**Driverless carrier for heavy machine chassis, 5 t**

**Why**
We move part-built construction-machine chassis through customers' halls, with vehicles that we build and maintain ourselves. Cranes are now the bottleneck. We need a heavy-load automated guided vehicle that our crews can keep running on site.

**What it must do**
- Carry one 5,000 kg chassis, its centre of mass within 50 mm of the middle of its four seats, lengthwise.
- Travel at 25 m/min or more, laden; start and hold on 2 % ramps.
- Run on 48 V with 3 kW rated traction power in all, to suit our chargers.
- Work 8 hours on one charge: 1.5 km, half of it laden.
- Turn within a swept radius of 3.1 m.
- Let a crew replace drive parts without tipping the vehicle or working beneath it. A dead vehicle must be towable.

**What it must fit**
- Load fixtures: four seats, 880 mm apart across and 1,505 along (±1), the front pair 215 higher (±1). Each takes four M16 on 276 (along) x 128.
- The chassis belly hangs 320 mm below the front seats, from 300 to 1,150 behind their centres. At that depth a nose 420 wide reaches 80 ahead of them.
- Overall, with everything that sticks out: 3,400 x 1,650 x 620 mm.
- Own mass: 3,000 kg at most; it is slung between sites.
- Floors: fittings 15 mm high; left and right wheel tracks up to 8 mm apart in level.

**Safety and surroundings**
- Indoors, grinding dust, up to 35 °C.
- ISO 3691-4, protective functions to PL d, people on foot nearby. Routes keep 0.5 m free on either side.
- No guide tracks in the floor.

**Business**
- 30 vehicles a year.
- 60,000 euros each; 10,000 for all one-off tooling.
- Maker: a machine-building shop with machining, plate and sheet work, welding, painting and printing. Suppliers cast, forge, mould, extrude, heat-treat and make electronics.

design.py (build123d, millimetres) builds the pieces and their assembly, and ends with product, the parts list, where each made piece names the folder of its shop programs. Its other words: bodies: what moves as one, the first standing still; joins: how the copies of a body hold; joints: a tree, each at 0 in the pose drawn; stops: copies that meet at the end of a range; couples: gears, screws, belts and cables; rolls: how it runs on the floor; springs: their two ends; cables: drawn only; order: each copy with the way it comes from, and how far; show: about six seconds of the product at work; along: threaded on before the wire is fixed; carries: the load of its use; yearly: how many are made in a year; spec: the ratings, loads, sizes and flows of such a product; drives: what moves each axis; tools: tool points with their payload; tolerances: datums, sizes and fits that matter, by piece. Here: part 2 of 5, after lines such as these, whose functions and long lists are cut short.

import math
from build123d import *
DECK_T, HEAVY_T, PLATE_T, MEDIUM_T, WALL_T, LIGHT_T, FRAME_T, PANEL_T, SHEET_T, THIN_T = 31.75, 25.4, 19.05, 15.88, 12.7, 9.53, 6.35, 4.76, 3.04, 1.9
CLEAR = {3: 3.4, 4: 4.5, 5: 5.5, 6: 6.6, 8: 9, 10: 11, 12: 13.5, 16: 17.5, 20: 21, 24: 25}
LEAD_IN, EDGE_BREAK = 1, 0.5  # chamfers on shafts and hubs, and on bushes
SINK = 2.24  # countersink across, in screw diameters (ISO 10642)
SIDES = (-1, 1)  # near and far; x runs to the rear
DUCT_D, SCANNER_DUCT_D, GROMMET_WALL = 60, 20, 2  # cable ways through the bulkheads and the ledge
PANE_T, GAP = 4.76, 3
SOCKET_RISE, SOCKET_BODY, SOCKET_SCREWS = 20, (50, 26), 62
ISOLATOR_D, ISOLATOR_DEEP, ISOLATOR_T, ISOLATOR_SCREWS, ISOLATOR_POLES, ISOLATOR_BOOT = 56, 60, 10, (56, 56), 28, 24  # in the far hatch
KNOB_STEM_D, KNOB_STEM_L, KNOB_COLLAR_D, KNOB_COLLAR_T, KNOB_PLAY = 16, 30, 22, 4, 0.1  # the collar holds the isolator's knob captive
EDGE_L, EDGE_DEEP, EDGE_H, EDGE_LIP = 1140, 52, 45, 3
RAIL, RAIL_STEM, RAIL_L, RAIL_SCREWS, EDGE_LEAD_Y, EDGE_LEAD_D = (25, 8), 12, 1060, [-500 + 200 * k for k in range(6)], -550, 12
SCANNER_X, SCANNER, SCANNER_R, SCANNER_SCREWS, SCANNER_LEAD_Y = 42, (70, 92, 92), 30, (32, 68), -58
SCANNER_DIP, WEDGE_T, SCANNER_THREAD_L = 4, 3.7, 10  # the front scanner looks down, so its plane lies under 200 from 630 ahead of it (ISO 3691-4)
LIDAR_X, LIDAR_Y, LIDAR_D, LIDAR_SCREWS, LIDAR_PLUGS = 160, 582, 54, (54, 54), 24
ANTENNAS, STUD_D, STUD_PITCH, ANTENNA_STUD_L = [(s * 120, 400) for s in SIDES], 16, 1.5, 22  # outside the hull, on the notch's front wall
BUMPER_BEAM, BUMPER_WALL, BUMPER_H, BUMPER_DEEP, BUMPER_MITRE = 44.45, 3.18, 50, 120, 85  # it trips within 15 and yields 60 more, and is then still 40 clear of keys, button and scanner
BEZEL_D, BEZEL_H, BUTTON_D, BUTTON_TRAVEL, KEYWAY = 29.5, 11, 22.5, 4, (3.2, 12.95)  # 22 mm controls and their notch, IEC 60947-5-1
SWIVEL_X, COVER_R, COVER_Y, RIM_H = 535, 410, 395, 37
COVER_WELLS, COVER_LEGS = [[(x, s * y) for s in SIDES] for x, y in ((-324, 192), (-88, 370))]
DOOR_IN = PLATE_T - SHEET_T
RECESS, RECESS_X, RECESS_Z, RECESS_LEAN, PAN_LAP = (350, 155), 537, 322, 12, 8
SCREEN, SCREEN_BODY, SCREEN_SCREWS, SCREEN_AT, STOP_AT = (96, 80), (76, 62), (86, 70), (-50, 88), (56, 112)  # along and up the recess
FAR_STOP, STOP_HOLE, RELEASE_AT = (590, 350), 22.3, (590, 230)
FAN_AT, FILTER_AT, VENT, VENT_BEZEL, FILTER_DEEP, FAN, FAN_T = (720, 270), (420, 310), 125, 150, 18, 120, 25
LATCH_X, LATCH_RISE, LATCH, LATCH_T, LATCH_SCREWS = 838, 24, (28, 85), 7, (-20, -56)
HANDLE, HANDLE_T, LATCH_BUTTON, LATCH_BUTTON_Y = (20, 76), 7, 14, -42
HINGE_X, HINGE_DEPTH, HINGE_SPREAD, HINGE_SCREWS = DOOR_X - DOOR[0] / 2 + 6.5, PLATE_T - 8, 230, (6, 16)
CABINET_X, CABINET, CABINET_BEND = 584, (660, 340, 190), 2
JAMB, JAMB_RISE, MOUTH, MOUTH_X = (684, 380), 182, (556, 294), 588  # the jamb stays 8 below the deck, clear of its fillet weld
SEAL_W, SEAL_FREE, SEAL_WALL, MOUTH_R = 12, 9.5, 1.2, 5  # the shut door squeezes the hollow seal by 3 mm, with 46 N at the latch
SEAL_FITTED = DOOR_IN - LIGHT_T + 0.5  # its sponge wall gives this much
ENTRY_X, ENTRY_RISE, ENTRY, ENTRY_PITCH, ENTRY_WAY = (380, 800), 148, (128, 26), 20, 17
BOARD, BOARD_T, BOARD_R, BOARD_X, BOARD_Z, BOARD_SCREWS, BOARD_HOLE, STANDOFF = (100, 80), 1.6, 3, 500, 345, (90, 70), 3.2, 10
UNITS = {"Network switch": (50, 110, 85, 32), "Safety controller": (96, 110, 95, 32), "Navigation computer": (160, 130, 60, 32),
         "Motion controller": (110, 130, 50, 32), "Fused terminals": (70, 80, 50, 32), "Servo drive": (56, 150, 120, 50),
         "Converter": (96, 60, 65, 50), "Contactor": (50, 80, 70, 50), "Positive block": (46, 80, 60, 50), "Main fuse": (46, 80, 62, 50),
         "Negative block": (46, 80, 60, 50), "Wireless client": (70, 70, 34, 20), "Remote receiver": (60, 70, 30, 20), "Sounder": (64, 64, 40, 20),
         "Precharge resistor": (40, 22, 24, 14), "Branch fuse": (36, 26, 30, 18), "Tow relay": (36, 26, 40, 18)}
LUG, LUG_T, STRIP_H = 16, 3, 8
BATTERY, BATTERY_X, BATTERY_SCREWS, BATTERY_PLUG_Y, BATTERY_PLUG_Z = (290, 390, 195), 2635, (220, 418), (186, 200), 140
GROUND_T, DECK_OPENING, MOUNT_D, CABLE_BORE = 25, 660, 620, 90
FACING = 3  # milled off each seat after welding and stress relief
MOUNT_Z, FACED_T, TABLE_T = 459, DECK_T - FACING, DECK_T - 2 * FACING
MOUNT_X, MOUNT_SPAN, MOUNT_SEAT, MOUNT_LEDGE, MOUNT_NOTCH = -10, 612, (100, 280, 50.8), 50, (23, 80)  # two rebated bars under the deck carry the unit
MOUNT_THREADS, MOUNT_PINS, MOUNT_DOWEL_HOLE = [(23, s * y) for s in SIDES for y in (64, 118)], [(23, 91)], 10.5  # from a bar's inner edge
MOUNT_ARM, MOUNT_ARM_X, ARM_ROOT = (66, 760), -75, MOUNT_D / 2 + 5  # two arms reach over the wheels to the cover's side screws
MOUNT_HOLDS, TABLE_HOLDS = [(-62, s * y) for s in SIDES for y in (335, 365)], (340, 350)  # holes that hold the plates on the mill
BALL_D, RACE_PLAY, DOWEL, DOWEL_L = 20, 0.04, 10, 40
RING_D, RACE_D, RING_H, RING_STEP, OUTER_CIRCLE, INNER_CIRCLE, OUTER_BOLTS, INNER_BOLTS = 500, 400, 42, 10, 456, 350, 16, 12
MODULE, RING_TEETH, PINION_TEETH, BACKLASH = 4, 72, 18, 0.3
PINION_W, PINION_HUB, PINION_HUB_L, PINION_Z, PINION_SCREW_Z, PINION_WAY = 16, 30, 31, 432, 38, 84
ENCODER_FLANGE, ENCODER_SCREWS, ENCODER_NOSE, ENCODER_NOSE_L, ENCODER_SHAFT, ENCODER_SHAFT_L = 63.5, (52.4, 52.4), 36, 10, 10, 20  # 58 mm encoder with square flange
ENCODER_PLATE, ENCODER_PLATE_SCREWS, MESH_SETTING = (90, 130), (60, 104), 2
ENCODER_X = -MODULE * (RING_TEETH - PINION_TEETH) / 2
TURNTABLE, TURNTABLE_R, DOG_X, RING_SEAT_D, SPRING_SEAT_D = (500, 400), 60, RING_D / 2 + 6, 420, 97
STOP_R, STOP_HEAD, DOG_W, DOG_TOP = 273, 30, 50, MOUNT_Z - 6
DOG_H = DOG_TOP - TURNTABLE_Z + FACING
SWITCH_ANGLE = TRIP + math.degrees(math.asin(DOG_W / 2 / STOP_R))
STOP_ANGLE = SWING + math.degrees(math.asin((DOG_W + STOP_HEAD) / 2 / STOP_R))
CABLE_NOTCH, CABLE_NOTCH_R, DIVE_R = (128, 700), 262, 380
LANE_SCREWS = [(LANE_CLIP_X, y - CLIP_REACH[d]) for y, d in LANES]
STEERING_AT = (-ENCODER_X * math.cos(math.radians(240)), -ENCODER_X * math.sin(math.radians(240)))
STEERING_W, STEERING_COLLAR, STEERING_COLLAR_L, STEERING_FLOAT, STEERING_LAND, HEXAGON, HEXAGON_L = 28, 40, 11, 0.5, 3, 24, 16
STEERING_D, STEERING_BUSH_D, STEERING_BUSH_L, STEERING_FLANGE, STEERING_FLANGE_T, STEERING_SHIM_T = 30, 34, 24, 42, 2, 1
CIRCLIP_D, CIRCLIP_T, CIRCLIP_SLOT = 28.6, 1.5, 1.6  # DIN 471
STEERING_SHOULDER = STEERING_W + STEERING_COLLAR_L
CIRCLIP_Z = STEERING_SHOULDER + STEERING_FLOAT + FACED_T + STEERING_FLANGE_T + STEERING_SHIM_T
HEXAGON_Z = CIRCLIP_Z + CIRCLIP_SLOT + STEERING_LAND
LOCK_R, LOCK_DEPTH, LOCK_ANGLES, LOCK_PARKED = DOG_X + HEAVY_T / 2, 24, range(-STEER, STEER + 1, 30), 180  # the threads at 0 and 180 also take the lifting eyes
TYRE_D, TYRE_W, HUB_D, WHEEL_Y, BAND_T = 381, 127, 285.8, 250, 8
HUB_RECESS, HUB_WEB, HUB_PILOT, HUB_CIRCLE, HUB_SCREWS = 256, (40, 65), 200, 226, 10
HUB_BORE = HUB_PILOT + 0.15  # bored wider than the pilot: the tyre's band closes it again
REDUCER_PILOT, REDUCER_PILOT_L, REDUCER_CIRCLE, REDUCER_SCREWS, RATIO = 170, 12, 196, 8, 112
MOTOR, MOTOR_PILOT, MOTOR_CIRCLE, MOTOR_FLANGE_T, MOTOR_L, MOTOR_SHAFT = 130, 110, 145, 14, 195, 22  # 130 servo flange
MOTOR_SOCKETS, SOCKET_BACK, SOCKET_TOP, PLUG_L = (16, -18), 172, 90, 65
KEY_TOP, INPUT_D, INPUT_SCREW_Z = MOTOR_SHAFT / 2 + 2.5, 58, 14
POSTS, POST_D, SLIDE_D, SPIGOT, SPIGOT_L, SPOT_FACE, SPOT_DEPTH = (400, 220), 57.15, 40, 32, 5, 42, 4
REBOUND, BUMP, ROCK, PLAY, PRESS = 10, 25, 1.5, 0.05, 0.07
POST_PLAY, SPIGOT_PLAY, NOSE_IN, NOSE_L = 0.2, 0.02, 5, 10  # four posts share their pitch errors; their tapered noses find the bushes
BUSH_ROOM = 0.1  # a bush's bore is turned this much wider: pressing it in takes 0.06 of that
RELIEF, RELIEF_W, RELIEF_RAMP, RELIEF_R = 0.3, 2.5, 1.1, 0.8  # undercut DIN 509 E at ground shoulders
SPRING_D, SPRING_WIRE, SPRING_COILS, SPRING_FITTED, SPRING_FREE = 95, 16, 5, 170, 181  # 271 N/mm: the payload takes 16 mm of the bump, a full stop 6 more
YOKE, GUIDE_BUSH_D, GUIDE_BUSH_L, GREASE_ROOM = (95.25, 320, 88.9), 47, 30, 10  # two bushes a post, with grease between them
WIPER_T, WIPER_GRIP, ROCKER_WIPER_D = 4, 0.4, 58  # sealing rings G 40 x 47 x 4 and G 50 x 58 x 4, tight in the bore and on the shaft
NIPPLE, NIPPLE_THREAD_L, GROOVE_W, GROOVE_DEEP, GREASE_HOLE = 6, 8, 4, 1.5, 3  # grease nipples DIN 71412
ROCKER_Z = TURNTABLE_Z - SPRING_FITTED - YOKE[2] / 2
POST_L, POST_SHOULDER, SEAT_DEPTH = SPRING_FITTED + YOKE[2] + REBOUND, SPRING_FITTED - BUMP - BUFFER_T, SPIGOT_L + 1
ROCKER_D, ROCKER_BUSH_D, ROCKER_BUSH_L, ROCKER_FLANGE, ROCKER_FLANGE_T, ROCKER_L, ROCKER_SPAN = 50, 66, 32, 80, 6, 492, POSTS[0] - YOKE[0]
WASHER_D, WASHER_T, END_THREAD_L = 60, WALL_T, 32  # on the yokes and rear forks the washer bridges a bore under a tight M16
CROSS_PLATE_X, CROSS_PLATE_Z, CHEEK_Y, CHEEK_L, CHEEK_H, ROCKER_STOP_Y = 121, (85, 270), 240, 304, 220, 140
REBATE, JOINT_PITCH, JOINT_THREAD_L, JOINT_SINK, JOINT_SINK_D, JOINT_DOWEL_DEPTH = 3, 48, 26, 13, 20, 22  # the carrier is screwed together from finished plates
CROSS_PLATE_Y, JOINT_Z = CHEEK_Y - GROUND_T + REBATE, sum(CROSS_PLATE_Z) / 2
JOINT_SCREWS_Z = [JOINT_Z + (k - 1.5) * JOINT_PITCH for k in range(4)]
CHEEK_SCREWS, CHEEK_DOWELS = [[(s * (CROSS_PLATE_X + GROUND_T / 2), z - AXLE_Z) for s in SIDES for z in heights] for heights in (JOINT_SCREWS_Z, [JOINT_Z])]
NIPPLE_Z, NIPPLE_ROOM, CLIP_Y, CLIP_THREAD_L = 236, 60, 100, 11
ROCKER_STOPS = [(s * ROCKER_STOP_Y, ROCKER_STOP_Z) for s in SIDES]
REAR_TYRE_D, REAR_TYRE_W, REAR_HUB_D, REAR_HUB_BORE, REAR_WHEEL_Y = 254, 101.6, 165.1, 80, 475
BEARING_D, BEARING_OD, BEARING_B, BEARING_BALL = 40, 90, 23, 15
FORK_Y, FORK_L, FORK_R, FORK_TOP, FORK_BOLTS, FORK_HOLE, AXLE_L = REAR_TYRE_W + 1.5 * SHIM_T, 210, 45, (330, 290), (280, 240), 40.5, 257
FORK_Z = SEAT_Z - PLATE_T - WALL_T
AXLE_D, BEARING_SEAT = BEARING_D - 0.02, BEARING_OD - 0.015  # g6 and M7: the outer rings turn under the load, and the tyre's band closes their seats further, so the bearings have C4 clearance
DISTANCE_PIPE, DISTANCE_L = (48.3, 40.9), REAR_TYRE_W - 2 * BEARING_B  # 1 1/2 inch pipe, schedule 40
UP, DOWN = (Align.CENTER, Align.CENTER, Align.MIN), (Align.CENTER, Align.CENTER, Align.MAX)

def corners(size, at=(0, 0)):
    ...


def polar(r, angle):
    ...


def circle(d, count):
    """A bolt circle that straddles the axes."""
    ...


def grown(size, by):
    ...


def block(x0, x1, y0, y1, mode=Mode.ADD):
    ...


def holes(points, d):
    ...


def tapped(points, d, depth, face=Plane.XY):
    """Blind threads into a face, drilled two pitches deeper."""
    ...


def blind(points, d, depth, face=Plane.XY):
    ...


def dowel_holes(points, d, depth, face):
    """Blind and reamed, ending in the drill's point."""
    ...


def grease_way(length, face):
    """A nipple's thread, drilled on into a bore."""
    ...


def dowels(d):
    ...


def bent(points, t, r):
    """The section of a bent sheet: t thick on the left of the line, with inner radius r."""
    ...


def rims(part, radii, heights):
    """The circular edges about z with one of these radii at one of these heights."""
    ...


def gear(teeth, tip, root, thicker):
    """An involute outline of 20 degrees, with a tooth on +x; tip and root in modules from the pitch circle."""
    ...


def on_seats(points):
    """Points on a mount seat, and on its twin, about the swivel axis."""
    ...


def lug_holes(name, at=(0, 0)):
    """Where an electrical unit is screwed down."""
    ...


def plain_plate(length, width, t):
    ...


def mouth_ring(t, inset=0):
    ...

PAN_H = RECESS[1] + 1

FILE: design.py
PAN_DEEP = PAN_H * math.tan(math.radians(RECESS_LEAN))
PAN_FACE = Plane.XY.rotated((-RECESS_LEAN, 0, 0))


def make_recess_pan():
    """Its origin is the middle of the lower edge, on the door's inner face."""
    with BuildPart() as pan:
        extrude(Plane.YZ * bent([(PAN_H, 0), (PAN_H, -PAN_DEEP), (0, 0)], THIN_T, CABINET_BEND), RECESS[0] / 2 + PAN_LAP, both=True)
        with BuildSketch(PAN_FACE):
            with Locations(SCREEN_AT):
                RectangleRounded(*grown(SCREEN_BODY, 0.5), 2)
                with Locations(*corners(SCREEN_SCREWS)):
                    Circle(CLEAR[3] / 2)
            with Locations(STOP_AT):
                Circle(STOP_HOLE / 2)
        extrude(amount=-THIN_T, mode=Mode.SUBTRACT)
    return pan.part


def make_recess_cheek():
    toe = 15  # the tip is cut off, and its gap filled with weld
    with BuildPart() as cheek:
        with BuildSketch() as outline:
            Polygon((toe, 0), (toe, -PAN_DEEP * toe / PAN_H), (PAN_H, -PAN_DEEP), (PAN_H, 0), align=None)
            fillet(outline.vertices().sort_by(Axis.Y)[0], CABINET_BEND + 0.5)
        extrude(amount=THIN_T)
    return cheek.part


def make_output_board():
    with BuildPart() as board:
        with BuildSketch():
            RectangleRounded(*BOARD, BOARD_R)
            holes(corners(BOARD_SCREWS), BOARD_HOLE)
        extrude(amount=BOARD_T)
    return board.part


LOCK_THREADS = [polar(LOCK_R, angle) for angle in (*LOCK_ANGLES, LOCK_PARKED)]


def mount_outline():
    with BuildSketch() as notches:  # the cables dive under the deck here
        with Locations((ENTRY_X[0] - SWIVEL_X, 0)):
            Rectangle(*CABLE_NOTCH)
        Circle(CABLE_NOTCH_R, mode=Mode.SUBTRACT)
    with BuildSketch() as outline:
        Circle(MOUNT_D / 2)
        with Locations((MOUNT_X, 0)):
            Rectangle(MOUNT_SPAN + 2 * (MOUNT_LEDGE - GAP), MOUNT_SEAT[1])
        with Locations((MOUNT_ARM_X, 0)):
            Rectangle(*MOUNT_ARM)
        add(notches.sketch, mode=Mode.SUBTRACT)
        fillet(outline.vertices(), 5)
        Circle(CABLE_BORE / 2, mode=Mode.SUBTRACT)
        holes([(ENCODER_X, 0)], PINION_WAY)
    return outline.sketch


def make_mount_plate():
    """Its faced underside is z = 0; only the arms keep the plate's whole thickness."""
    with BuildPart() as plate:
        extrude(Pos(Z=-FACING) * mount_outline(), DECK_T)
        Box(2 * MOUNT_D, 2 * ARM_ROOT, FACING, align=DOWN, mode=Mode.SUBTRACT)
        for points, size in ((on_seats(MOUNT_THREADS) + circle(OUTER_CIRCLE, OUTER_BOLTS), CLEAR[16]), (on_seats(MOUNT_PINS), MOUNT_DOWEL_HOLE), (dowels(OUTER_CIRCLE), DOWEL),
                             (MOUNT_HOLDS, CLEAR[6]), ([STEERING_AT], STEERING_BUSH_D), (LOCK_THREADS, 16), (COVER_LEGS, 8), (LANE_SCREWS, 5), (corners(ENCODER_PLATE_SCREWS, (ENCODER_X, 0)), 6),
                             ([polar(STOP_R, s * STOP_ANGLE) for s in SIDES], 20), ([polar(STOP_R, s * SWITCH_ANGLE) for s in SIDES], 18)):  # the last are M18 x 1
            with Locations(*points):
                Hole(size / 2)
        chamfer(rims(plate, [STEERING_BUSH_D / 2], [FACED_T]), STEERING_FLANGE_T)
    return plate.part


def make_encoder_plate():
    """Its slots set the pinion's mesh; it lifts out with encoder and pinion."""
    with BuildPart() as plate:
        with BuildSketch():
            RectangleRounded(*ENCODER_PLATE, 5)
            holes([(0, 0)], ENCODER_NOSE + 0.6)
            holes(corners(ENCODER_SCREWS), 5)
            with Locations(*corners(ENCODER_PLATE_SCREWS)):
                SlotCenterToCenter(2 * MESH_SETTING, CLEAR[6], mode=Mode.SUBTRACT)
        extrude(amount=FRAME_T)
    return plate.part


def turntable_outline():
    with BuildSketch() as outline:
        with Locations((DOG_X - TURNTABLE[0] / 2, 0)):  # its rear edge carries the dog clear of the outer ring
            RectangleRounded(*TURNTABLE, TURNTABLE_R)
        Circle(CABLE_BORE / 2, mode=Mode.SUBTRACT)
    return outline.sketch


def make_turntable():
    """The seats of its springs and posts are z = 0."""
    with BuildPart() as plate:
        extrude(Pos(Z=-FACING) * turntable_outline(), DECK_T)
        blind([(0, 0)], RING_SEAT_D, FACING, Plane.XY.offset(FACED_T))
        for points, size in ((circle(INNER_CIRCLE, INNER_BOLTS), CLEAR[16]), (dowels(INNER_CIRCLE), DOWEL), (corners(POSTS), CLEAR[20]), (corners(TABLE_HOLDS), CLEAR[6])):
            with Locations(*points):
                Hole(size / 2)
        with Locations(*corners(POSTS)):
            Cylinder(SPRING_SEAT_D / 2, FACING, align=DOWN, mode=Mode.SUBTRACT)
            Cylinder(SPIGOT / 2, SEAT_DEPTH, align=UP, mode=Mode.SUBTRACT)
        chamfer(rims(plate, [SPIGOT / 2], [0]), LEAD_IN)
        blind(corners(POSTS), SPOT_FACE, FACING + SPOT_DEPTH, Plane.XY.offset(FACED_T))  # the bolts' heads pass under the outer ring
    return plate.part


def make_stop_dog():
    with BuildPart() as dog:
        add(plain_plate(DOG_W, DOG_H, HEAVY_T))
        dowel_holes([(0, 0)], CLEAR[16], LOCK_DEPTH, Plane((0, DOG_H / 2, HEAVY_T / 2), z_dir=(0, 1, 0)))  # takes the lock bolt
    return dog.part


def pinion_teeth(width):
    with BuildPart() as teeth:
        extrude(gear(PINION_TEETH, 1, 1.25, -BACKLASH), width, dir=(0, 0, 1))
        roots = teeth.edges().filter_by(Axis.Z).group_by(lambda e: round(math.hypot(e.center().X, e.center().Y), 1))[0]
        fillet(roots, MODULE / 2)
    return teeth.part


def make_encoder_pinion():
    top = PINION_W + PINION_HUB_L
    with BuildPart() as pinion:
        add(pinion_teeth(PINION_W))
        Cylinder(PINION_HUB / 2, top, align=UP)
        Hole(ENCODER_SHAFT / 2)
        with Locations(Plane.YZ.offset(PINION_HUB / 2)), Locations((0, PINION_SCREW_Z)):
            Cylinder(5 / 2, PINION_HUB / 2, align=DOWN, mode=Mode.SUBTRACT)  # M5 set screw
    return pinion.part


def make_steering_pinion():
    """It takes 110 N m to steer the empty vehicle, and 230 laden."""
    with BuildPart() as pinion:
        add(pinion_teeth(STEERING_W))
        with BuildSketch(Plane.XZ):
            block(0, STEERING_COLLAR / 2, 0, STEERING_SHOULDER)
            block(0, (STEERING_D - PLAY) / 2, 0, HEXAGON_Z)
            block(CIRCLIP_D / 2, STEERING_D, CIRCLIP_Z, CIRCLIP_Z + CIRCLIP_SLOT, Mode.SUBTRACT)
        revolve(axis=Axis.Z)
        chamfer(rims(pinion, [(STEERING_D - PLAY) / 2], [HEXAGON_Z]), EDGE_BREAK)
        with BuildSketch(Plane.XY.offset(HEXAGON_Z)):
            RegularPolygon(HEXAGON / 2, 6, major_radius=False)
        extrude(amount=HEXAGON_L)
    return pinion.part


def end_thread(z, way, d=16):
    tapped([(0, 0)], d, END_THREAD_L, Plane((0, 0, z), z_dir=(0, 0, way)))


def ground_end(d, length, nose=(LEAD_IN, LEAD_IN)):
    """A shaft's end that stands on a shoulder, with its undercut, lead-in and thread."""
    r = d / 2
    with BuildPart() as end:
        with BuildSketch(Plane.XZ):
            Polygon((0, 0), (r - RELIEF + RELIEF_R, 0), (r - RELIEF + RELIEF_R, RELIEF_R), (r - RELIEF, RELIEF_R), (r - RELIEF, RELIEF_W - RELIEF_RAMP), (r, RELIEF_W),
                    (r, length - nose[1]), (r - nose[0], length), (0, length), align=None)
            holes([(r - RELIEF + RELIEF_R, RELIEF_R)], 2 * RELIEF_R)
        revolve(axis=Axis.Z)
        end_thread(length, 1)
    return end.part


def make_guide_post():
    """Hangs from z = 0; its shoulder carries the bump buffer."""
    with BuildPart() as post:
        Cylinder(POST_D / 2, POST_SHOULDER, align=DOWN)
        Cylinder((SPIGOT - SPIGOT_PLAY) / 2, SPIGOT_L, align=UP)
        chamfer(post.edges().group_by(Axis.Z)[-1], LEAD_IN)
        fillet(rims(post, [(SPIGOT - SPIGOT_PLAY) / 2], [0]), RELIEF_R)
        with Locations(-Plane.XY.offset(-POST_SHOULDER)):
            add(ground_end(SLIDE_D - POST_PLAY, POST_L - POST_SHOULDER, (NOSE_IN, NOSE_L)))
        end_thread(SPIGOT_L, 1, 20)
    return post.part


YOKE_ENDS = [Plane((0, s * YOKE[1] / 2, 0), x_dir=(1, 0, 0), z_dir=(0, s, 0)) for s in SIDES]


def make_yoke():
    with BuildPart() as yoke:
        Box(*YOKE)
        with GridLocations(0, POSTS[1], 1, 2):
            Hole(GUIDE_BUSH_D / 2)
        with Locations(Plane.YZ):
            Hole(SLIDE_D / 2)
        mouths = yoke.edges().filter_by(GeomType.CIRCLE)
        chamfer(mouths.group_by(Axis.Z)[0] + mouths.group_by(Axis.Z)[-1] + mouths.group_by(Axis.X)[-1], LEAD_IN)
        for end in YOKE_ENDS:
            grease_way((YOKE[1] - POSTS[1]) / 2, end)
    return yoke.part


def tube(outside, bore, length):
    with BuildPart() as ring:
        Cylinder(outside / 2, length, align=UP)
        Hole(bore / 2)
        chamfer(ring.edges().filter_by(GeomType.CIRCLE), EDGE_BREAK)
    return ring.part


def make_guide_bush():
    return tube(GUIDE_BUSH_D + PRESS, SLIDE_D + BUSH_ROOM, GUIDE_BUSH_L)


def make_end_washer():
    return make_washer(WASHER_D, CLEAR[16], WASHER_T)


def make_rocker_bush():
    """Grease goes round it in the outer groove, and by one hole to the inner one; a sealing ring shuts its free end."""
    bore, seat, step = (ROCKER_D + BUSH_ROOM) / 2, (ROCKER_BUSH_D + PRESS) / 2, WIPER_T + 1 - ROCKER_BUSH_L
    low, high = -(GROUND_T + GROOVE_W) / 2, -(GROUND_T - GROOVE_W) / 2
    with BuildPart() as bush:
        with BuildSketch(Plane.XZ):
            block(bore, ROCKER_FLANGE / 2, 0, ROCKER_FLANGE_T)
            block(bore, seat, -ROCKER_BUSH_L, 0)
            block(bore, ROCKER_WIPER_D / 2, -ROCKER_BUSH_L, step, Mode.SUBTRACT)
            block(bore, bore + GROOVE_DEEP, low, high, Mode.SUBTRACT)
            block(seat - GROOVE_DEEP, seat, low, high, Mode.SUBTRACT)
        revolve(axis=Axis.Z)
        chamfer(rims(bush, [bore, seat, ROCKER_WIPER_D / 2, ROCKER_FLANGE / 2], [-ROCKER_BUSH_L, ROCKER_FLANGE_T]) + rims(bush, [bore], [step]), EDGE_BREAK)
        blind([(0, -GROUND_T / 2)], GREASE_HOLE, seat, Plane.YZ.offset(seat))
    return bush.part


def make_rocker_pin():
    with BuildPart() as pin:
        Cylinder((ROCKER_D - PLAY) / 2, ROCKER_SPAN)
        chamfer(pin.edges().filter_by(GeomType.CIRCLE), LEAD_IN)
        with Locations(*[Plane((0, 0, s * ROCKER_SPAN / 2), z_dir=(0, 0, s)) for s in SIDES]):
            add(ground_end(SLIDE_D - PLAY, (ROCKER_L - ROCKER_SPAN) / 2))
    return pin.part


def cheek_outline():
    with BuildSketch() as outline:
        RectangleRounded(CHEEK_L, CHEEK_H, 4)
        Circle(REDUCER_PILOT / 2, mode=Mode.SUBTRACT)
        holes(circle(REDUCER_CIRCLE, REDUCER_SCREWS) + CHEEK_SCREWS, CLEAR[12])
        holes(CHEEK_DOWELS, DOWEL)
    return outline.sketch


def make_carrier_cheek():
    """The shoulders of its rebates set the cross plates apart, and so the rocker's end float of 0.75."""
    with BuildPart() as cheek:
        extrude(cheek_outline(), GROUND_T)
        chamfer(rims(cheek, [REDUCER_PILOT / 2], [GROUND_T]), LEAD_IN)
        blind(CHEEK_SCREWS, JOINT_SINK_D, JOINT_SINK, Plane.XY.offset(GROUND_T))
        with BuildSketch():
            block(CROSS_PLATE_X, CHEEK_L, -CHEEK_H, CHEEK_H)
            mirror(about=Plane.YZ)
        extrude(amount=REBATE, mode=Mode.SUBTRACT)
    return cheek.part


def cross_plate_outline(half):
    """About the rocker's axis; the grease nipple stands in a notch of its top edge."""
    with BuildSketch() as outline:
        block(-half, half, CROSS_PLATE_Z[0] - ROCKER_Z, CROSS_PLATE_Z[1] - ROCKER_Z)
        with Locations((0, NIPPLE_Z + NIPPLE_ROOM / 2 - ROCKER_Z)):
            RectangleRounded(NIPPLE_ROOM, NIPPLE_ROOM, 12, mode=Mode.SUBTRACT)
        Circle(ROCKER_BUSH_D / 2, mode=Mode.SUBTRACT)
        holes(ROCKER_STOPS, 16)
    return outline.sketch


def plate_top(z):
    """Looks up from a cross plate's edge at height z; its x points out of the carrier."""
    return Plane((0, z - ROCKER_Z, GROUND_T / 2), x_dir=(0, 0, 1), z_dir=(0, 1, 0))


def make_carrier_cross_plate():
    with BuildPart() as plate:
        extrude(cross_plate_outline(CROSS_PLATE_Y), GROUND_T)
        chamfer(rims(plate, [ROCKER_BUSH_D / 2], [GROUND_T]), LEAD_IN)
        for s in SIDES:
            end = Plane((s * CROSS_PLATE_Y, -ROCKER_Z, GROUND_T / 2), x_dir=(0, 1, 0), z_dir=(s, 0, 0))
            tapped([(z, 0) for z in JOINT_SCREWS_Z], 12, JOINT_THREAD_L, end)
            dowel_holes([(JOINT_Z, 0)], DOWEL, JOINT_DOWEL_DEPTH, end)
        tapped([(0, s * CLIP_Y) for s in SIDES], 5, CLIP_THREAD_L, plate_top(CROSS_PLATE_Z[1]))
        grease_way(NIPPLE_Z - ROCKER_Z, plate_top(NIPPLE_Z))
    return plate.part


def make_drive_hub():
    with BuildPart() as hub:
        with BuildSketch(Plane.XZ):
            block(HUB_RECESS / 2, HUB_D / 2, 0, TYRE_W)
            block(HUB_BORE / 2, HUB_D / 2, *HUB_WEB)
        revolve(axis=Axis.Z)
        chamfer(rims(hub, [HUB_D / 2, HUB_RECESS / 2], [0, TYRE_W]) + rims(hub, [HUB_BORE / 2], HUB_WEB), LEAD_IN)
        with Locations(*circle(HUB_CIRCLE, HUB_SCREWS)):
            Hole(CLEAR[10] / 2)
    return hub.part


# The rear wheel sets
def make_fork_top():
    with BuildPart() as top:
        with BuildSketch():
            RectangleRounded(*FORK_TOP, 10)
            holes(corners(FORK_BOLTS), CLEAR[16])
        extrude(amount=WALL_T)
    return top.part


def make_fork_cheek():
    top = FORK_Z - REAR_TYRE_D / 2
    with BuildPart() as cheek:
        with BuildSketch() as outline:
            Polygon((-FORK_R, -FORK_R), (FORK_R, -FORK_R), (FORK_L / 2, top - 50), (FORK_L / 2, top), (-FORK_L / 2, top), (-FORK_L / 2, top - 50), align=None)
            fillet(outline.vertices().group_by(Axis.Y)[0], 25)
            Circle(FORK_HOLE / 2, mode=Mode.SUBTRACT)  # the end bolts clamp the axle, which only passes through
        extrude(amount=PLATE_T)
        chamfer(rims(cheek, [FORK_HOLE / 2], [PLATE_T]), LEAD_IN)
    return cheek.part


def make_rear_hub():
    with BuildPart() as hub:
        with BuildSketch(Plane.XZ):
            block(BEARING_SEAT / 2, REAR_HUB_D / 2, 0, REAR_TYRE_W)
            block(REAR_HUB_BORE / 2, REAR_HUB_D / 2, BEARING_B, REAR_TYRE_W - BEARING_B)
        revolve(axis=Axis.Z)
        chamfer(rims(hub, [REAR_HUB_D / 2, BEARING_SEAT / 2], [0, REAR_TYRE_W]), LEAD_IN)
    return hub.part


def make_rear_axle():
    with BuildPart() as axle:
        Cylinder(AXLE_D / 2, AXLE_L)
        chamfer(axle.edges().filter_by(GeomType.CIRCLE), LEAD_IN)
        for s in SIDES:
            end_thread(s * AXLE_L / 2, s)
    return axle.part


def make_distance_tube():
    return tube(*DISTANCE_PIPE, DISTANCE_L)


# Bought parts
def make_cap_screw(d, length):
    head, key = {3: (5.5, 2.5), 4: (7, 3), 5: (8.5, 4), 6: (10, 5), 8: (13, 6), 10: (16, 8), 12: (18, 10), 16: (24, 14), 20: (30, 17)}[d]
    with BuildPart() as screw:
        Cylinder(head / 2, d, align=UP)
        Cylinder(d / 2, length, align=DOWN)
        with BuildSketch(Plane.XY.offset(d)):
            RegularPolygon(key / 2, 6, major_radius=False)
        extrude(amount=-0.55 * d, mode=Mode.SUBTRACT)
    return screw.part


def make_hex_bolt(d, length):
    flats, high = {16: (24, 10), 20: (30, 12.5)}[d]
    with BuildPart() as bolt:
        with BuildSketch():
            RegularPolygon(flats / 2, 6, major_radius=False)
        extrude(amount=high)
        Cylinder(d / 2, length, align=DOWN)
    return bolt.part


def make_button_screw(d, length):
    head, key, high = 1.75 * d, {6: 4, 8: 5, 10: 6}[d], 0.55 * d
    with BuildPart() as screw:
        with BuildSketch(Plane.XZ):
            with BuildLine():
                Polyline((0.4 * d, high), (0, high), (0, -length), (d / 2, -length), (d / 2, 0), (head / 2, 0), (head / 2, 0.1 * d))
                RadiusArc((head / 2, 0.1 * d), (0.4 * d, high), -d)
            make_face()
        revolve(axis=Axis.Z)
        with BuildSketch(Plane.XY.offset(high)):
            RegularPolygon(key / 2, 6, major_radius=False)
        extrude(amount=-0.35 * d, mode=Mode.SUBTRACT)
    return screw.part


def make_sunk_screw(d, length):
    with BuildPart() as screw:
        Cone(d / 2, SINK * d / 2, (SINK - 1) * d / 2, align=DOWN)
        Cylinder(d / 2, length, align=DOWN)
        with BuildSketch():
            RegularPolygon({5: 3, 6: 4, 10: 6}[d] / 2, 6, major_radius=False)
        extrude(amount=-0.4 * d, mode=Mode.SUBTRACT)
    return screw.part


def make_set_screw(d, length):
    with BuildPart() as screw:
        Cylinder(d / 2, length, align=DOWN)
        with BuildSketch():
            RegularPolygon(d / 4, 6, major_radius=False)
        extrude(amount=-0.6 * d, mode=Mode.SUBTRACT)
    return screw.part


def make_washer(outside, bore, t):
    with BuildPart() as washer:
        Cylinder(outside / 2, t, align=UP)
        Hole(bore / 2)
    return washer.part


def make_dowel(d=DOWEL, length=DOWEL_L):
    with BuildPart() as dowel:
        Cylinder(d / 2, length, align=UP)
        chamfer(dowel.edges().filter_by(GeomType.CIRCLE), d / 10)
    return dowel.part


def make_standoff():
    with BuildPart() as standoff:
        with BuildSketch():
            RegularPolygon(5.5 / 2, 6, major_radius=False)
        extrude(amount=STANDOFF)
        Cylinder(3 / 2, 6, align=DOWN)
        tapped([(0, 0)], 3, 6, Plane.XY.offset(STANDOFF))
    return standoff.part


def rail_section():
    with BuildSketch() as section:
        block(-RAIL[0] / 2, RAIL[0] / 2, EDGE_LIP, EDGE_LIP + RAIL[1])
        block(-RAIL_STEM / 2, RAIL_STEM / 2, 0, EDGE_LIP)
    return section.sketch


def make_edge_rail():
    """Its stem bears on the ledge, so the screws clamp no rubber"""
    with BuildPart() as rail:
        extrude(Plane.YZ * rail_section(), RAIL_L / 2, both=True)
        with Locations(*[(y, 0) for y in RAIL_SCREWS]):
            Hole(6 / 2)
    return rail.part


def make_safety_edge():
    """x along it, z forward; the rail slides in from the far end."""
    with BuildPart() as edge:
        with BuildSketch(Plane.YZ) as section:
            block(-EDGE_H / 2, EDGE_H / 2, 0, EDGE_DEEP)
            fillet(section.vertices().sort_by_distance((EDGE_H, EDGE_DEEP))[0], 30)
            fillet(section.vertices().sort_by_distance((-EDGE_H, EDGE_DEEP))[0], 12)
        extrude(amount=EDGE_L / 2, both=True)
        extrude(Plane.YZ.offset(RAIL_L / 2) * rail_section(), (RAIL_L + EDGE_L) / 2, dir=(-1, 0, 0), mode=Mode.SUBTRACT)
        with Locations((-EDGE_LEAD_Y, 0)):
            Cylinder(EDGE_LEAD_D / 2 - 0.5, LIGHT_T + 5, align=DOWN)  # the lead's moulded outlet
    return edge.part


def make_rear_bumper():
    """Foam round a switching strip; it slides onto the same rail as the safety edge"""
    with BuildPart() as bumper:
        Box(EDGE_L, BUMPER_H, BUMPER_DEEP, align=UP)
        chamfer(bumper.edges().filter_by(Axis.Y).group_by(Axis.Z)[-1], BUMPER_MITRE)
        extrude(Plane.YZ.offset(RAIL_L / 2) * rail_section(), (RAIL_L + EDGE_L) / 2, dir=(-1, 0, 0), mode=Mode.SUBTRACT)
        with Locations((-EDGE_LEAD_Y, 0)):
            Cylinder(EDGE_LEAD_D / 2 - 0.5, BUMPER_BEAM + MEDIUM_T, align=DOWN)  # the lead's sleeve
    return bumper.part


SCAN_Z, SCAN_H, DISPLAY, DISPLAY_Z = 46, 16, (1, 28, 22), 24


def scanner_outline():
    with BuildSketch() as outline:
        Rectangle(*SCANNER[:2])
        fillet(outline.vertices().group_by(Axis.X)[0], SCANNER_R)
        fillet(outline.vertices().group_by(Axis.X)[-1], 8)
    return outline.sketch

def make_scanner():
    deep, wide, high = SCANNER
    with BuildPart() as scanner:
        extrude(scanner_outline(), high)
        fillet(scanner.edges().group_by(Axis.Z)[-1], 5)
        with BuildSketch(Plane.XY.offset(SCAN_Z)):
            block(-deep, 12, -wide, wide)
        extrude(amount=SCAN_H, mode=Mode.SUBTRACT)
        add(make_scanner_display(), mode=Mode.SUBTRACT)
        with Locations((0, (SCANNER_LEAD_Y - 8 - wide / 2) / 2, 36)):
            Box(18, -SCANNER_LEAD_Y + 8 - wide / 2, 18)  # angled plug
        tapped(corners(SCANNER_SCREWS), 5, SCANNER_THREAD_L, -Plane.XY)
    return scanner.part


def make_scanner_window():
    with BuildPart() as window:
        with Locations((0, 0, SCAN_Z)):
            Cone(30, 35, SCAN_H, align=UP)
        split(bisect_by=Plane.YZ.offset(12), keep=Keep.BOTTOM)
    return window.part


def make_scanner_display():
    with BuildPart() as display:
        with Locations(((DISPLAY[0] - SCANNER[0]) / 2, 0, DISPLAY_Z)):
            Box(*DISPLAY)
    return display.part


def make_lidar():
    with BuildPart() as lidar:
        with BuildSketch():
            RectangleRounded(*grown(LIDAR_SCREWS, 5), 5)
            holes(corners(LIDAR_SCREWS), CLEAR[4])
        extrude(amount=5)
        with Locations((0, 0, 5)):
            Cone(23, 30, 26, align=UP)
        with Locations((0, 0, 31)):
            Cylinder(30, 5, align=UP)
        fillet(lidar.edges().group_by(Axis.Z)[-1], 3)
        blind([(0, 0)], 40, 1, Plane.XY.offset(36))  # the cap's sunk middle
        with Locations((0, 0, 5)), PolarLocations(25, 8, 22.5):
            Box(8, 1.5, 26, align=UP)  # ribs that guard the window
        Cylinder(LIDAR_D / 2, 45, align=DOWN)
        with GridLocations(LIDAR_PLUGS, 0, 2, 1):
            Cylinder(15 / 2, 60, align=DOWN)  # M12 plugs: Ethernet, and 24 V with the safety outputs
    return lidar.part


def make_touch_screen():
    with BuildPart() as screen:
        with BuildSketch():
            RectangleRounded(*SCREEN, 3)
        extrude(amount=9)
        with Locations((0, 0, 9)):
            Box(*grown(SCREEN, -7), 1, align=DOWN, mode=Mode.SUBTRACT)
        with BuildSketch():
            RectangleRounded(*SCREEN_BODY, 2)
        extrude(amount=-28)
        tapped(corners(SCREEN_SCREWS), 3, 7, -Plane.XY)
    return screen.part


def make_stop_body():
    with BuildPart() as body:
        Cylinder(BEZEL_D / 2, BEZEL_H, align=UP)
        fillet(body.edges().group_by(Axis.Z)[-1], 1.2)
        Cylinder(22 / 2, 13, align=DOWN)
        with Locations((0, 0, BEZEL_H)):
            Cylinder(9.2, 12, mode=Mode.SUBTRACT)
    return body.part


def make_stop_head():
    with BuildPart() as head:
        with Locations((0, 0, 39)):
            Cylinder(40 / 2, 19, align=DOWN)
        fillet(head.edges().group_by(Axis.Z)[-1], 9.5)
        fillet(head.edges().group_by(Axis.Z)[0], 1.5)
        with Locations((0, 0, 10.2)):
            Cylinder(9.1, 26, align=UP)
    return head.part


def make_stop_nut():
    with BuildPart() as nut:
        with BuildSketch():
            Circle(29 / 2)
            holes([(0, 0)], 22)
            holes(circle(29, 12), 3)
        extrude(amount=-6)
    return nut.part


def make_stop_contacts():
    with BuildPart() as contacts:
        with Locations((0, 0, -13)):
            Box(29.5, 29.5, 6, align=DOWN)
        with Locations((0, 0, -19)), GridLocations(10, 0, 2, 1):
            Box(9.7, 38, 28, align=DOWN)
    return contacts.part


def make_control_barrel():
    """Of the reset button or a key switch; its nut has the stop button's sizes."""
    with BuildPart() as barrel:
        Cylinder(BEZEL_D / 2, BEZEL_H, align=UP)
        chamfer(barrel.edges().group_by(Axis.Z)[-1], 2)
        Cylinder(22 / 2, 13, align=DOWN)
        blind([(0, 0)], BUTTON_D + 0.1, BEZEL_H - 1, Plane.XY.offset(BEZEL_H))
        with Locations((0, 11.5)):
            Box(3, 2.4, 1.6, align=DOWN)  # the lug in the panel's notch
        add(make_control_contacts(), mode=Mode.SUBTRACT)
    return barrel.part


def make_control_contacts():
    with BuildPart() as contacts:
        add(make_stop_contacts())
        with Locations((0, 0, -13)):
            Box(12, 12, 4, align=UP)  # keyed into the barrel
    return contacts.part


def make_reset_button():
    with BuildPart() as button:
        with Locations((0, 0, BEZEL_H)):
            Cylinder(BUTTON_D / 2, BEZEL_H - 1 - BUTTON_TRAVEL, align=DOWN)
        fillet(button.edges().group_by(Axis.Z)[-1], 0.8)
    return button.part


def make_key_lock():
    """With its key."""
    with BuildPart() as lock:
        with Locations((0, 0, BEZEL_H)):
            Cylinder(BUTTON_D / 2, BEZEL_H - 1.1, align=DOWN)
        with BuildSketch(Plane.YZ):
            block(-4, 4, BEZEL_H, 24)
            with Locations((0, 32)):
                RectangleRounded(24, 20, 7)
            holes([(0, 37)], 5)
        extrude(amount=1, both=True)
    return lock.part


def make_isolator():
    """The hatch's outer face is z = 0; its two studs wear insulating boots."""
    with BuildPart() as isolator:
        with BuildSketch():
            RectangleRounded(*grown(ISOLATOR_SCREWS, 8), 6)
        extrude(amount=ISOLATOR_T)
        Cylinder(ISOLATOR_D / 2, ISOLATOR_DEEP, align=DOWN)
        with GridLocations(ISOLATOR_POLES, 0, 2, 1):
            Cylinder(20 / 2, ISOLATOR_DEEP + ISOLATOR_BOOT, align=DOWN)
        blind([(0, 0)], KNOB_STEM_D + KNOB_PLAY, KNOB_STEM_L, Plane.XY.offset(ISOLATOR_T))
        blind([(0, 0)], KNOB_COLLAR_D + 1, KNOB_COLLAR_T + 2 * KNOB_PLAY, Plane.XY.offset(ISOLATOR_T - KNOB_STEM_L + KNOB_COLLAR_T + 2 * KNOB_PLAY))
        with BuildSketch(Plane.XZ.offset(8)):  # the eye that a padlock ties the knob to when it is off
            block(22, 36, ISOLATOR_T, ISOLATOR_T + 22)
            holes([(29, ISOLATOR_T + 14)], 7)
        extrude(amount=4)
        tapped(corners(ISOLATOR_SCREWS), 4, 8, -Plane.XY)
    return isolator.part


def make_isolator_knob():
    with BuildPart() as knob:
        with Locations((0, 0, ISOLATOR_T + KNOB_PLAY)):
            Cylinder(40 / 2, 6, align=UP)
            Cylinder(KNOB_STEM_D / 2, KNOB_STEM_L, align=DOWN)
            with Locations((0, 0, -KNOB_STEM_L)):
                Cylinder(KNOB_COLLAR_D / 2, KNOB_COLLAR_T, align=UP)
        with BuildSketch(Plane.YZ) as grip:
            block(-20, 36, ISOLATOR_T + KNOB_PLAY, ISOLATOR_T + 26)
            fillet(grip.vertices().group_by(Axis.Y)[-1], 6)
            holes([(29, ISOLATOR_T + 14)], 7)
        extrude(amount=7, both=True)
    return knob.part


def make_charging_socket():
    with BuildPart() as socket:
        with BuildSketch():
            RectangleRounded(74, 36, 3)
        extrude(amount=7)
        fillet(socket.edges().group_by(Axis.Z)[-1], 1)
        with BuildSketch():
            RectangleRounded(*SOCKET_BODY, 3)
        extrude(amount=-55)
        tapped([(s * SOCKET_SCREWS / 2, 0) for s in SIDES], 3, 5.5, -Plane.XY)
    return socket.part


TONGUE_Z, TONGUE_T, TONGUE_W = -PLATE_T - SHEET_T, 5, 30  # from the door's face


def make_latch_plate():
    with BuildPart() as plate:
        with BuildSketch():
            with Locations((0, -LATCH_RISE)):
                RectangleRounded(*LATCH, 3)
        extrude(amount=LATCH_T)
        Cylinder(20 / 2, -TONGUE_Z - 0.1, align=DOWN)
        Hole(12.1 / 2)
        tapped([(0, -y) for y in LATCH_SCREWS], 3, 5.5, -Plane.XY)
    return plate.part


def make_latch_handle():
    with BuildPart() as handle:
        with BuildSketch(Plane.XY.offset(LATCH_T + 0.1)):
            with Locations((0, -LATCH_RISE - 1)):
                RectangleRounded(*HANDLE, 4)
        extrude(amount=HANDLE_T)
        fillet(handle.edges().group_by(Axis.Z)[-1], 2)
        with Locations((0, 0, TONGUE_Z)):
            Cylinder(12 / 2, LATCH_T + 0.1 - TONGUE_Z, align=UP)
        with Locations((0, 0, TONGUE_Z)):
            Box(8, 8, TONGUE_T, align=DOWN)
        tapped([(0, 0)], 5, 11, Plane((0, 0, TONGUE_Z - TONGUE_T), z_dir=(0, 0, -1)))
    return handle.part


def make_latch_button():
    with BuildPart() as button:
        with Locations((0, LATCH_BUTTON_Y, LATCH_T + 0.1 + HANDLE_T)):
            Cylinder(LATCH_BUTTON / 2, 2, align=UP)
        fillet(button.edges().group_by(Axis.Z)[-1], 1)
    return button.part


def make_door_seal():
    """A hollow D section, joined into a frame, as the shut door flattens it; the air gets out by two vents in its inner wall."""
    crown = SEAL_W / 2 - 1
    with BuildPart() as hollow:
        with Locations((0, 0, SEAL_WALL)):
            add(mouth_ring(SEAL_FITTED - 2 * SEAL_WALL, SEAL_WALL))
        fillet(hollow.edges().group_by(Axis.Z)[-1], crown - SEAL_WALL)
    with BuildPart() as seal:
        add(mouth_ring(SEAL_FITTED))
        fillet(seal.edges().group_by(Axis.Z)[-1], crown)
        add(hollow.part, mode=Mode.SUBTRACT)
        with Locations((0, 0, 2 * SEAL_WALL)):
            Cylinder(1, MOUTH[0] + SEAL_W, rotation=(0, 90, 0), mode=Mode.SUBTRACT)
    return seal.part


def vent(deep):
    """A louvred bezel that snaps into the door, whose outer face is z = 0; its filter mat is left off"""
    body, wall = VENT - 0.4, 2
    with BuildPart() as case:
        with BuildSketch():
            RectangleRounded(VENT_BEZEL, VENT_BEZEL, 5)
            with GridLocations(0, 10, 1, 12):
                Rectangle(body - 4 * wall, 6, mode=Mode.SUBTRACT)
        extrude(amount=6)
        with BuildSketch():
            RectangleRounded(body, body, 2)
            Rectangle(body - 2 * wall, body - 2 * wall, mode=Mode.SUBTRACT)
        extrude(amount=-deep)
        with BuildSketch(Plane.XZ):  # barbs
            Polygon((body / 2, -SHEET_T), (body / 2, -SHEET_T - 5), (body / 2 + 0.8, -SHEET_T), align=None)
            mirror(about=Plane.YZ)
        extrude(amount=15, both=True)
    return case.part


def make_exit_filter():
    return vent(FILTER_DEEP)


def make_filter_fan():
    """With its fan's frame and hub; the blades are left off"""
    with BuildPart() as fan:
        add(vent(FILTER_DEEP))
        with BuildSketch(Plane.XY.offset(-FILTER_DEEP)):
            RectangleRounded(FAN + 2, FAN + 2, 4)
            Circle(FAN / 2 - 2, mode=Mode.SUBTRACT)
            Circle(FAN / 6)
            Rectangle(FAN, 4)
            Rectangle(4, FAN)
        extrude(amount=-FAN_T)
    return fan.part


def make_release_socket():
    """An M12 socket, fitted from behind the door, whose inner face is z = 0."""
    with BuildPart() as socket:
        with Locations((0, 0, -9)):
            Cylinder(STUD_D / 2, 19, align=UP)
        Cylinder(20 / 2, 3, align=DOWN)
        with BuildSketch(Plane.XY.offset(10)):
            Circle(12 / 2)
            Circle(8.4 / 2, mode=Mode.SUBTRACT)
        extrude(amount=-9, mode=Mode.SUBTRACT)
    return socket.part


def make_release_nut():
    with BuildPart() as nut:
        with BuildSketch():
            RegularPolygon(19 / 2, 6, major_radius=False)
            holes([(0, 0)], STUD_D)
        extrude(amount=3)
    return nut.part


def make_antenna():
    """A puck whose stud screws through the wall and carries the socket."""
    with BuildPart() as antenna:
        Cylinder(54 / 2, 20, align=UP)
        fillet(antenna.edges().group_by(Axis.Z)[-1], 8)
        Cylinder(STUD_D / 2, ANTENNA_STUD_L, align=DOWN)
    return antenna.part


def make_latch_tongue():
    with BuildPart() as tongue:
        with BuildSketch():
            with Locations((16, 0)):
                RectangleRounded(52, TONGUE_W, 3)
            Rectangle(8, 8, mode=Mode.SUBTRACT)
        extrude(amount=-TONGUE_T)
        with BuildSketch(Plane.YZ):  # ramps of 20 degrees draw the door in
            Polygon((4, 0), (TONGUE_W / 2, 0), (TONGUE_W / 2, (4 - TONGUE_W / 2) * math.tan(math.radians(20))), align=None)
            mirror(about=Plane.YZ)
        extrude(amount=50, both=True, mode=Mode.SUBTRACT)
    return tongue.part


def make_hinge_block():
    """About the hinge's pin, which lies along y."""
    with BuildPart() as hinge:
        with BuildSketch(Plane.XZ):
            block(-3, 12, -HINGE_DEPTH, 0)
            Circle(4.5)
        extrude(amount=15, both=True)
        Cylinder(2.5, 54, rotation=(90, 0, 0))
        tapped([(HINGE_SCREWS[0], s * HINGE_SCREWS[1] / 2) for s in SIDES], 4, 6, Plane((0, 0, -HINGE_DEPTH), x_dir=(1, 0, 0), z_dir=(0, 0, -1)))
    return hinge.part


def make_hinge_leaf():
    top = DOOR_IN - HINGE_DEPTH
    with BuildPart() as leaf:
        with BuildSketch(Plane.XZ):
            block(0, 22, top - 3, top)
            Circle(4.5)
            Circle(2.53, mode=Mode.SUBTRACT)
        extrude(amount=27, both=True)
        Box(10, 30.2, 20, mode=Mode.SUBTRACT)
    return leaf.part


def make_cable_entry():
    """Snaps into the wall, whose outer face is z = 0; the skin over its unused ways is left off"""
    with BuildPart() as entry:
        with BuildSketch(Plane.XY.offset(-4)):
            RectangleRounded(*grown(ENTRY, 3), 7)
        extrude(amount=4)
        with BuildSketch():
            RectangleRounded(*ENTRY, 4)
        extrude(amount=THIN_T)
        with BuildSketch(Plane.XY.offset(THIN_T)):
            RectangleRounded(*grown(ENTRY, 0.7), 4.7)
        extrude(amount=2)
        with GridLocations(ENTRY_PITCH, 0, 6, 1):
            Hole(ENTRY_WAY / 2)
    return entry.part


def make_grommet(d, t):
    """Snaps into a plate t thick, whose outer face is z = 0"""
    with BuildPart() as grommet:
        Cylinder(d / 2 + 4, GROMMET_WALL, align=DOWN)
        Cylinder(d / 2, t, align=UP)
        with Locations((0, 0, t)):
            Cone(d / 2 + 0.8, d / 2 - 0.5, 3, align=UP)
        Hole(d / 2 - GROMMET_WALL)
    return grommet.part


def make_unit(name):
    """An electrical unit: its case, two lugs, and a row of keyed plugs above and below."""
    wide, high, deep, plugs = UNITS[name]
    with BuildPart() as unit:
        with BuildSketch():
            RectangleRounded(wide, high, 3)
        extrude(amount=deep)
        with BuildSketch():
            RectangleRounded(wide - 10, high + 2 * LUG, 3)
            holes(lug_holes(name), CLEAR[4])
        extrude(amount=LUG_T)
        with Locations((0, 0, plugs)):
            Box(wide - 6, high + 2 * STRIP_H, 16)
        with Locations((0, 0, plugs)), GridLocations(0, high + STRIP_H, 1, 2):
            Box(10, STRIP_H, 16, mode=Mode.SUBTRACT)  # the driver's way to the screws
        if name in ("Navigation computer", "Converter", "Sounder"):
            with Locations((0, 0, deep)), GridLocations(10, 0, wide // 10 - 1, 1):
                Box(5, high - 12, 8, align=DOWN, mode=Mode.SUBTRACT)  # fins, or the sounder's grille
    return unit.part


def make_battery():
    deep, wide, high = BATTERY
    with BuildPart() as battery:
        with BuildSketch():
            RectangleRounded(deep, wide, 6)
        extrude(amount=high)
        with BuildSketch():
            RectangleRounded(*grown(BATTERY_SCREWS, 13), 6)
            holes(corners(BATTERY_SCREWS), CLEAR[8])
        extrude(amount=6)
        with Locations(*[(-deep / 2 - 10, s * sum(BATTERY_PLUG_Y) / 2, BATTERY_PLUG_Z) for s in SIDES]):
            Box(40, 32, 36, align=UP)  # keyed plugs: power on the far side, charge and CAN on the near
        with Locations(*[(0, s * 120, high) for s in SIDES]):
            Box(140, 14, 28, align=UP)  # handles
            Box(112, 14, 18, align=UP, mode=Mode.SUBTRACT)
    return battery.part


def dowel_seats(d):
    """One dowel locates a ring; the other, in a slot, only clocks it."""
    first, second = dowels(d)
    holes([first], DOWEL + PLAY)
    with Locations(second):
        SlotOverall(DOWEL + 4, DOWEL + PLAY, rotation=90, mode=Mode.SUBTRACT)


def make_slewing_outer_ring():
    with BuildPart() as ring:
        with BuildSketch():
            Circle(RING_D / 2)
            Circle(RACE_D / 2, mode=Mode.SUBTRACT)
            holes(circle(OUTER_CIRCLE, OUTER_BOLTS), 16)
            dowel_seats(OUTER_CIRCLE)
        extrude(amount=RING_H)
        with Locations((0, 0, (RING_H - RING_STEP) / 2)):
            Torus(RACE_D / 2, BALL_D / 2 + RACE_PLAY, mode=Mode.SUBTRACT)
        with Locations(*[Location((*polar(RING_D / 2, a), RING_H / 2), (0, 0, a)) * Rot(0, 90, 0) for a in (135, 165, 195, 225)]):
            Cylinder(4, 20)  # grease nipples
    return ring.part


def make_slewing_inner_ring():
    """With its row of balls as one ring"""
    with BuildPart() as ring:
        with BuildSketch():
            Circle(RACE_D / 2 - RACE_PLAY)
            holes(circle(INNER_CIRCLE, INNER_BOLTS), 16)
            dowel_seats(INNER_CIRCLE)
        extrude(amount=RING_H)
        with Locations((0, 0, (RING_H + RING_STEP) / 2)):
            Torus(RACE_D / 2, BALL_D / 2)
        extrude(gear(RING_TEETH, 1.25, 0.75, 0), RING_H, dir=(0, 0, 1), mode=Mode.SUBTRACT)
    return ring.part


def make_encoder():
    with BuildPart() as encoder:
        with BuildSketch():
            RectangleRounded(ENCODER_FLANGE, ENCODER_FLANGE, 5)
            holes(corners(ENCODER_SCREWS), CLEAR[5])
        extrude(amount=6)
        Cylinder(58 / 2, 46, align=UP)
        Cylinder(ENCODER_NOSE / 2, ENCODER_NOSE_L, align=DOWN)
        with Locations((0, 0, 26)):
            Cylinder(15 / 2, 44, rotation=(90, 0, 0), align=UP)  # M12 plug
        Cylinder(ENCODER_SHAFT / 2 + 0.02, 2 * ENCODER_SHAFT_L, mode=Mode.SUBTRACT)
    return encoder.part


def make_encoder_shaft():
    tip = -ENCODER_NOSE_L - ENCODER_SHAFT_L
    with BuildPart() as shaft:
        with Locations((0, 0, tip)):
            Cylinder(ENCODER_SHAFT / 2 - 0.01, ENCODER_SHAFT_L - tip, align=UP)
        with Locations((ENCODER_SHAFT - 1, 0, tip)):
            Box(ENCODER_SHAFT, ENCODER_SHAFT, 15, align=UP, mode=Mode.SUBTRACT)  # flat
    return shaft.part


def make_steering_bush():
    """Rolled from strip; its butt joint is left off"""
    with BuildPart() as bush:
        Cylinder(STEERING_BUSH_D / 2, STEERING_BUSH_L, align=DOWN)
        chamfer(bush.edges().group_by(Axis.Z)[0], EDGE_BREAK)
        Cylinder(STEERING_FLANGE / 2, STEERING_FLANGE_T, align=UP)
        Hole(STEERING_D / 2)
    return bush.part


def make_circlip():
    r = CIRCLIP_D / 2
    with BuildPart() as ring:
        with BuildSketch():
            with Locations((0, 0.7)):
                Circle(r + 2.8)
            block(-6, 6, -r - 5, 0)  # lugs
            Circle(r, mode=Mode.SUBTRACT)
            block(-2, 2, -2 * r, 0, Mode.SUBTRACT)
            holes([(s * 4, -r - 2.5) for s in SIDES], 2)
        extrude(amount=CIRCLIP_T)
    return ring.part


def make_limit_switch():
    with BuildPart() as switch:
        Cylinder(18 / 2, FACED_T + 3, align=DOWN)
        with BuildSketch():
            RegularPolygon(24 / 2, 6, major_radius=False)
        extrude(amount=4)
        Cylinder(8, 27, align=UP)
    return switch.part


def make_spring():
    with BuildPart() as spring:
        Cylinder(SPRING_D / 2, SPRING_FITTED, align=UP)
        Hole(SPRING_D / 2 - SPRING_WIRE)
    return spring.part


def make_servo_motor():
    """The flange's face is z = 0; brake and encoder lie at the back."""
    with BuildPart() as motor:
        with BuildSketch():
            Rectangle(MOTOR, MOTOR)
            Circle(REDUCER_PILOT / 2 - 2, mode=Mode.INTERSECT)
            holes(circle(MOTOR_CIRCLE, 4), CLEAR[8])
        extrude(amount=-MOTOR_FLANGE_T)
        with BuildSketch():
            RegularPolygon(MOTOR / 2 - 1, 8, major_radius=False, rotation=22.5)
        extrude(amount=45 - MOTOR_L)
        Cylinder(50, MOTOR_L, align=DOWN)
        Cylinder(MOTOR_PILOT / 2 - 0.01, 5, align=UP)
        for x, d in zip(MOTOR_SOCKETS, (26, 16)):
            with Locations((x, 0, -SOCKET_BACK)):
                Cylinder(d / 2 + 1, SOCKET_TOP + d / 2 + 2, rotation=(-90, 0, 0), align=UP)
            with Locations((x, SOCKET_TOP, -SOCKET_BACK)):
                Cylinder(d / 2, PLUG_L, align=UP)  # the cable's keyed plug in its angled socket
        with Locations((0, 0, 5)):
            Cylinder(MOTOR_SHAFT / 2 + 0.02, 150, align=DOWN, mode=Mode.SUBTRACT)
        with Locations((0, 0, -65)):
            Cylinder(35.5, 72, mode=Mode.SUBTRACT)  # stator bore
    return motor.part


def motor_shaft():
    with BuildSketch() as section:
        Circle(MOTOR_SHAFT / 2)
        block(0, KEY_TOP, -3, 3)  # key, DIN 6885
    return section.sketch


def make_servo_rotor():
    with BuildPart() as rotor:
        with Locations((0, 0, 45)):
            Cylinder(MOTOR_SHAFT / 2, 189, align=DOWN)
        extrude(Pos(Z=12) * motor_shaft(), 33)
        with Locations((0, 0, -65)):
            Cylinder(35, 70)
    return rotor.part


OUTPUT_Z = WHEEL_Y + HUB_WEB[0] - CHEEK_Y
OVER_KEY = Plane((KEY_TOP, 0, INPUT_SCREW_Z), x_dir=(0, 1, 0), z_dir=(1, 0, 0))


def make_reducer_housing():
    """The face that bears on the carrier is z = 0."""
    back = Plane((0, 0, -REDUCER_PILOT_L), z_dir=(0, 0, -1), x_dir=(1, 0, 0))
    with BuildPart() as housing:
        Cylinder(CHEEK_H / 2, 27, align=UP)
        Cylinder(140 / 2, 100, align=UP)
        Cylinder(REDUCER_PILOT / 2 - PLAY, REDUCER_PILOT_L, align=DOWN)
        chamfer(housing.edges().group_by(Axis.Z)[0], 1)
        with Locations(back):
            Cylinder(MOTOR_PILOT / 2, 6, align=DOWN, mode=Mode.SUBTRACT)
            Cylinder(60 / 2, 62, align=DOWN, mode=Mode.SUBTRACT)
        Hole(30 / 2)
        with Locations(OVER_KEY):
            Cylinder(12 / 2, CHEEK_H, align=UP, mode=Mode.SUBTRACT)  # the key's way to the set screw
        tapped(circle(REDUCER_CIRCLE, REDUCER_SCREWS), 12, 23, -Plane.XY)
        tapped(circle(MOTOR_CIRCLE, 4), 8, 20, back)
    return housing.part


def make_reducer_input():
    with BuildPart() as shaft:
        with Locations((0, 0, -4)):
            Cylinder(INPUT_D / 2, 53, align=UP)
        Cylinder(30 / 2 - 0.02, 99.5, align=UP)
        extrude(Pos(Z=-4) * motor_shaft(), 40, mode=Mode.SUBTRACT)
        with Locations(OVER_KEY.offset(-3)):
            Cylinder(8 / 2, INPUT_D, align=UP, mode=Mode.SUBTRACT)
    return shaft.part


def make_reducer_output():
    with BuildPart() as output:
        with BuildSketch(Plane.XY.offset(OUTPUT_Z)):
            Circle(HUB_RECESS / 2 - 3)
            holes(circle(HUB_CIRCLE, HUB_SCREWS), 10)
        extrude(amount=-20)
        with Locations((0, 0, 27.2)):
            Cylinder(HUB_PILOT / 2 - PLAY, 98, align=UP)
        chamfer(output.edges().group_by(Axis.Z)[-1], 4)
        Cylinder(140 / 2 + 0.03, 100.2, align=UP, mode=Mode.SUBTRACT)
    return output.part


def make_tyre_band(bore, width):
    with BuildPart() as band:
        Cylinder(bore / 2 + BAND_T, width, align=UP)
        Hole((bore - PRESS) / 2)  # sold 0.15 % tight (0.43 and 0.25); drawn nearly as it lies stretched on its hub
    return band.part


def make_tyre(d, bore, width):
    with BuildPart() as tyre:
        with BuildSketch(Plane.XZ) as section:
            Polygon((bore / 2 + BAND_T, 0), (d / 2, 6), (d / 2, width - 6), (bore / 2 + BAND_T, width), align=None)
            fillet(section.vertices().group_by(Axis.X)[-1], 6)
        revolve(axis=Axis.Z)
    return tyre.part


RACE_R = (BEARING_D + BEARING_OD) / 4
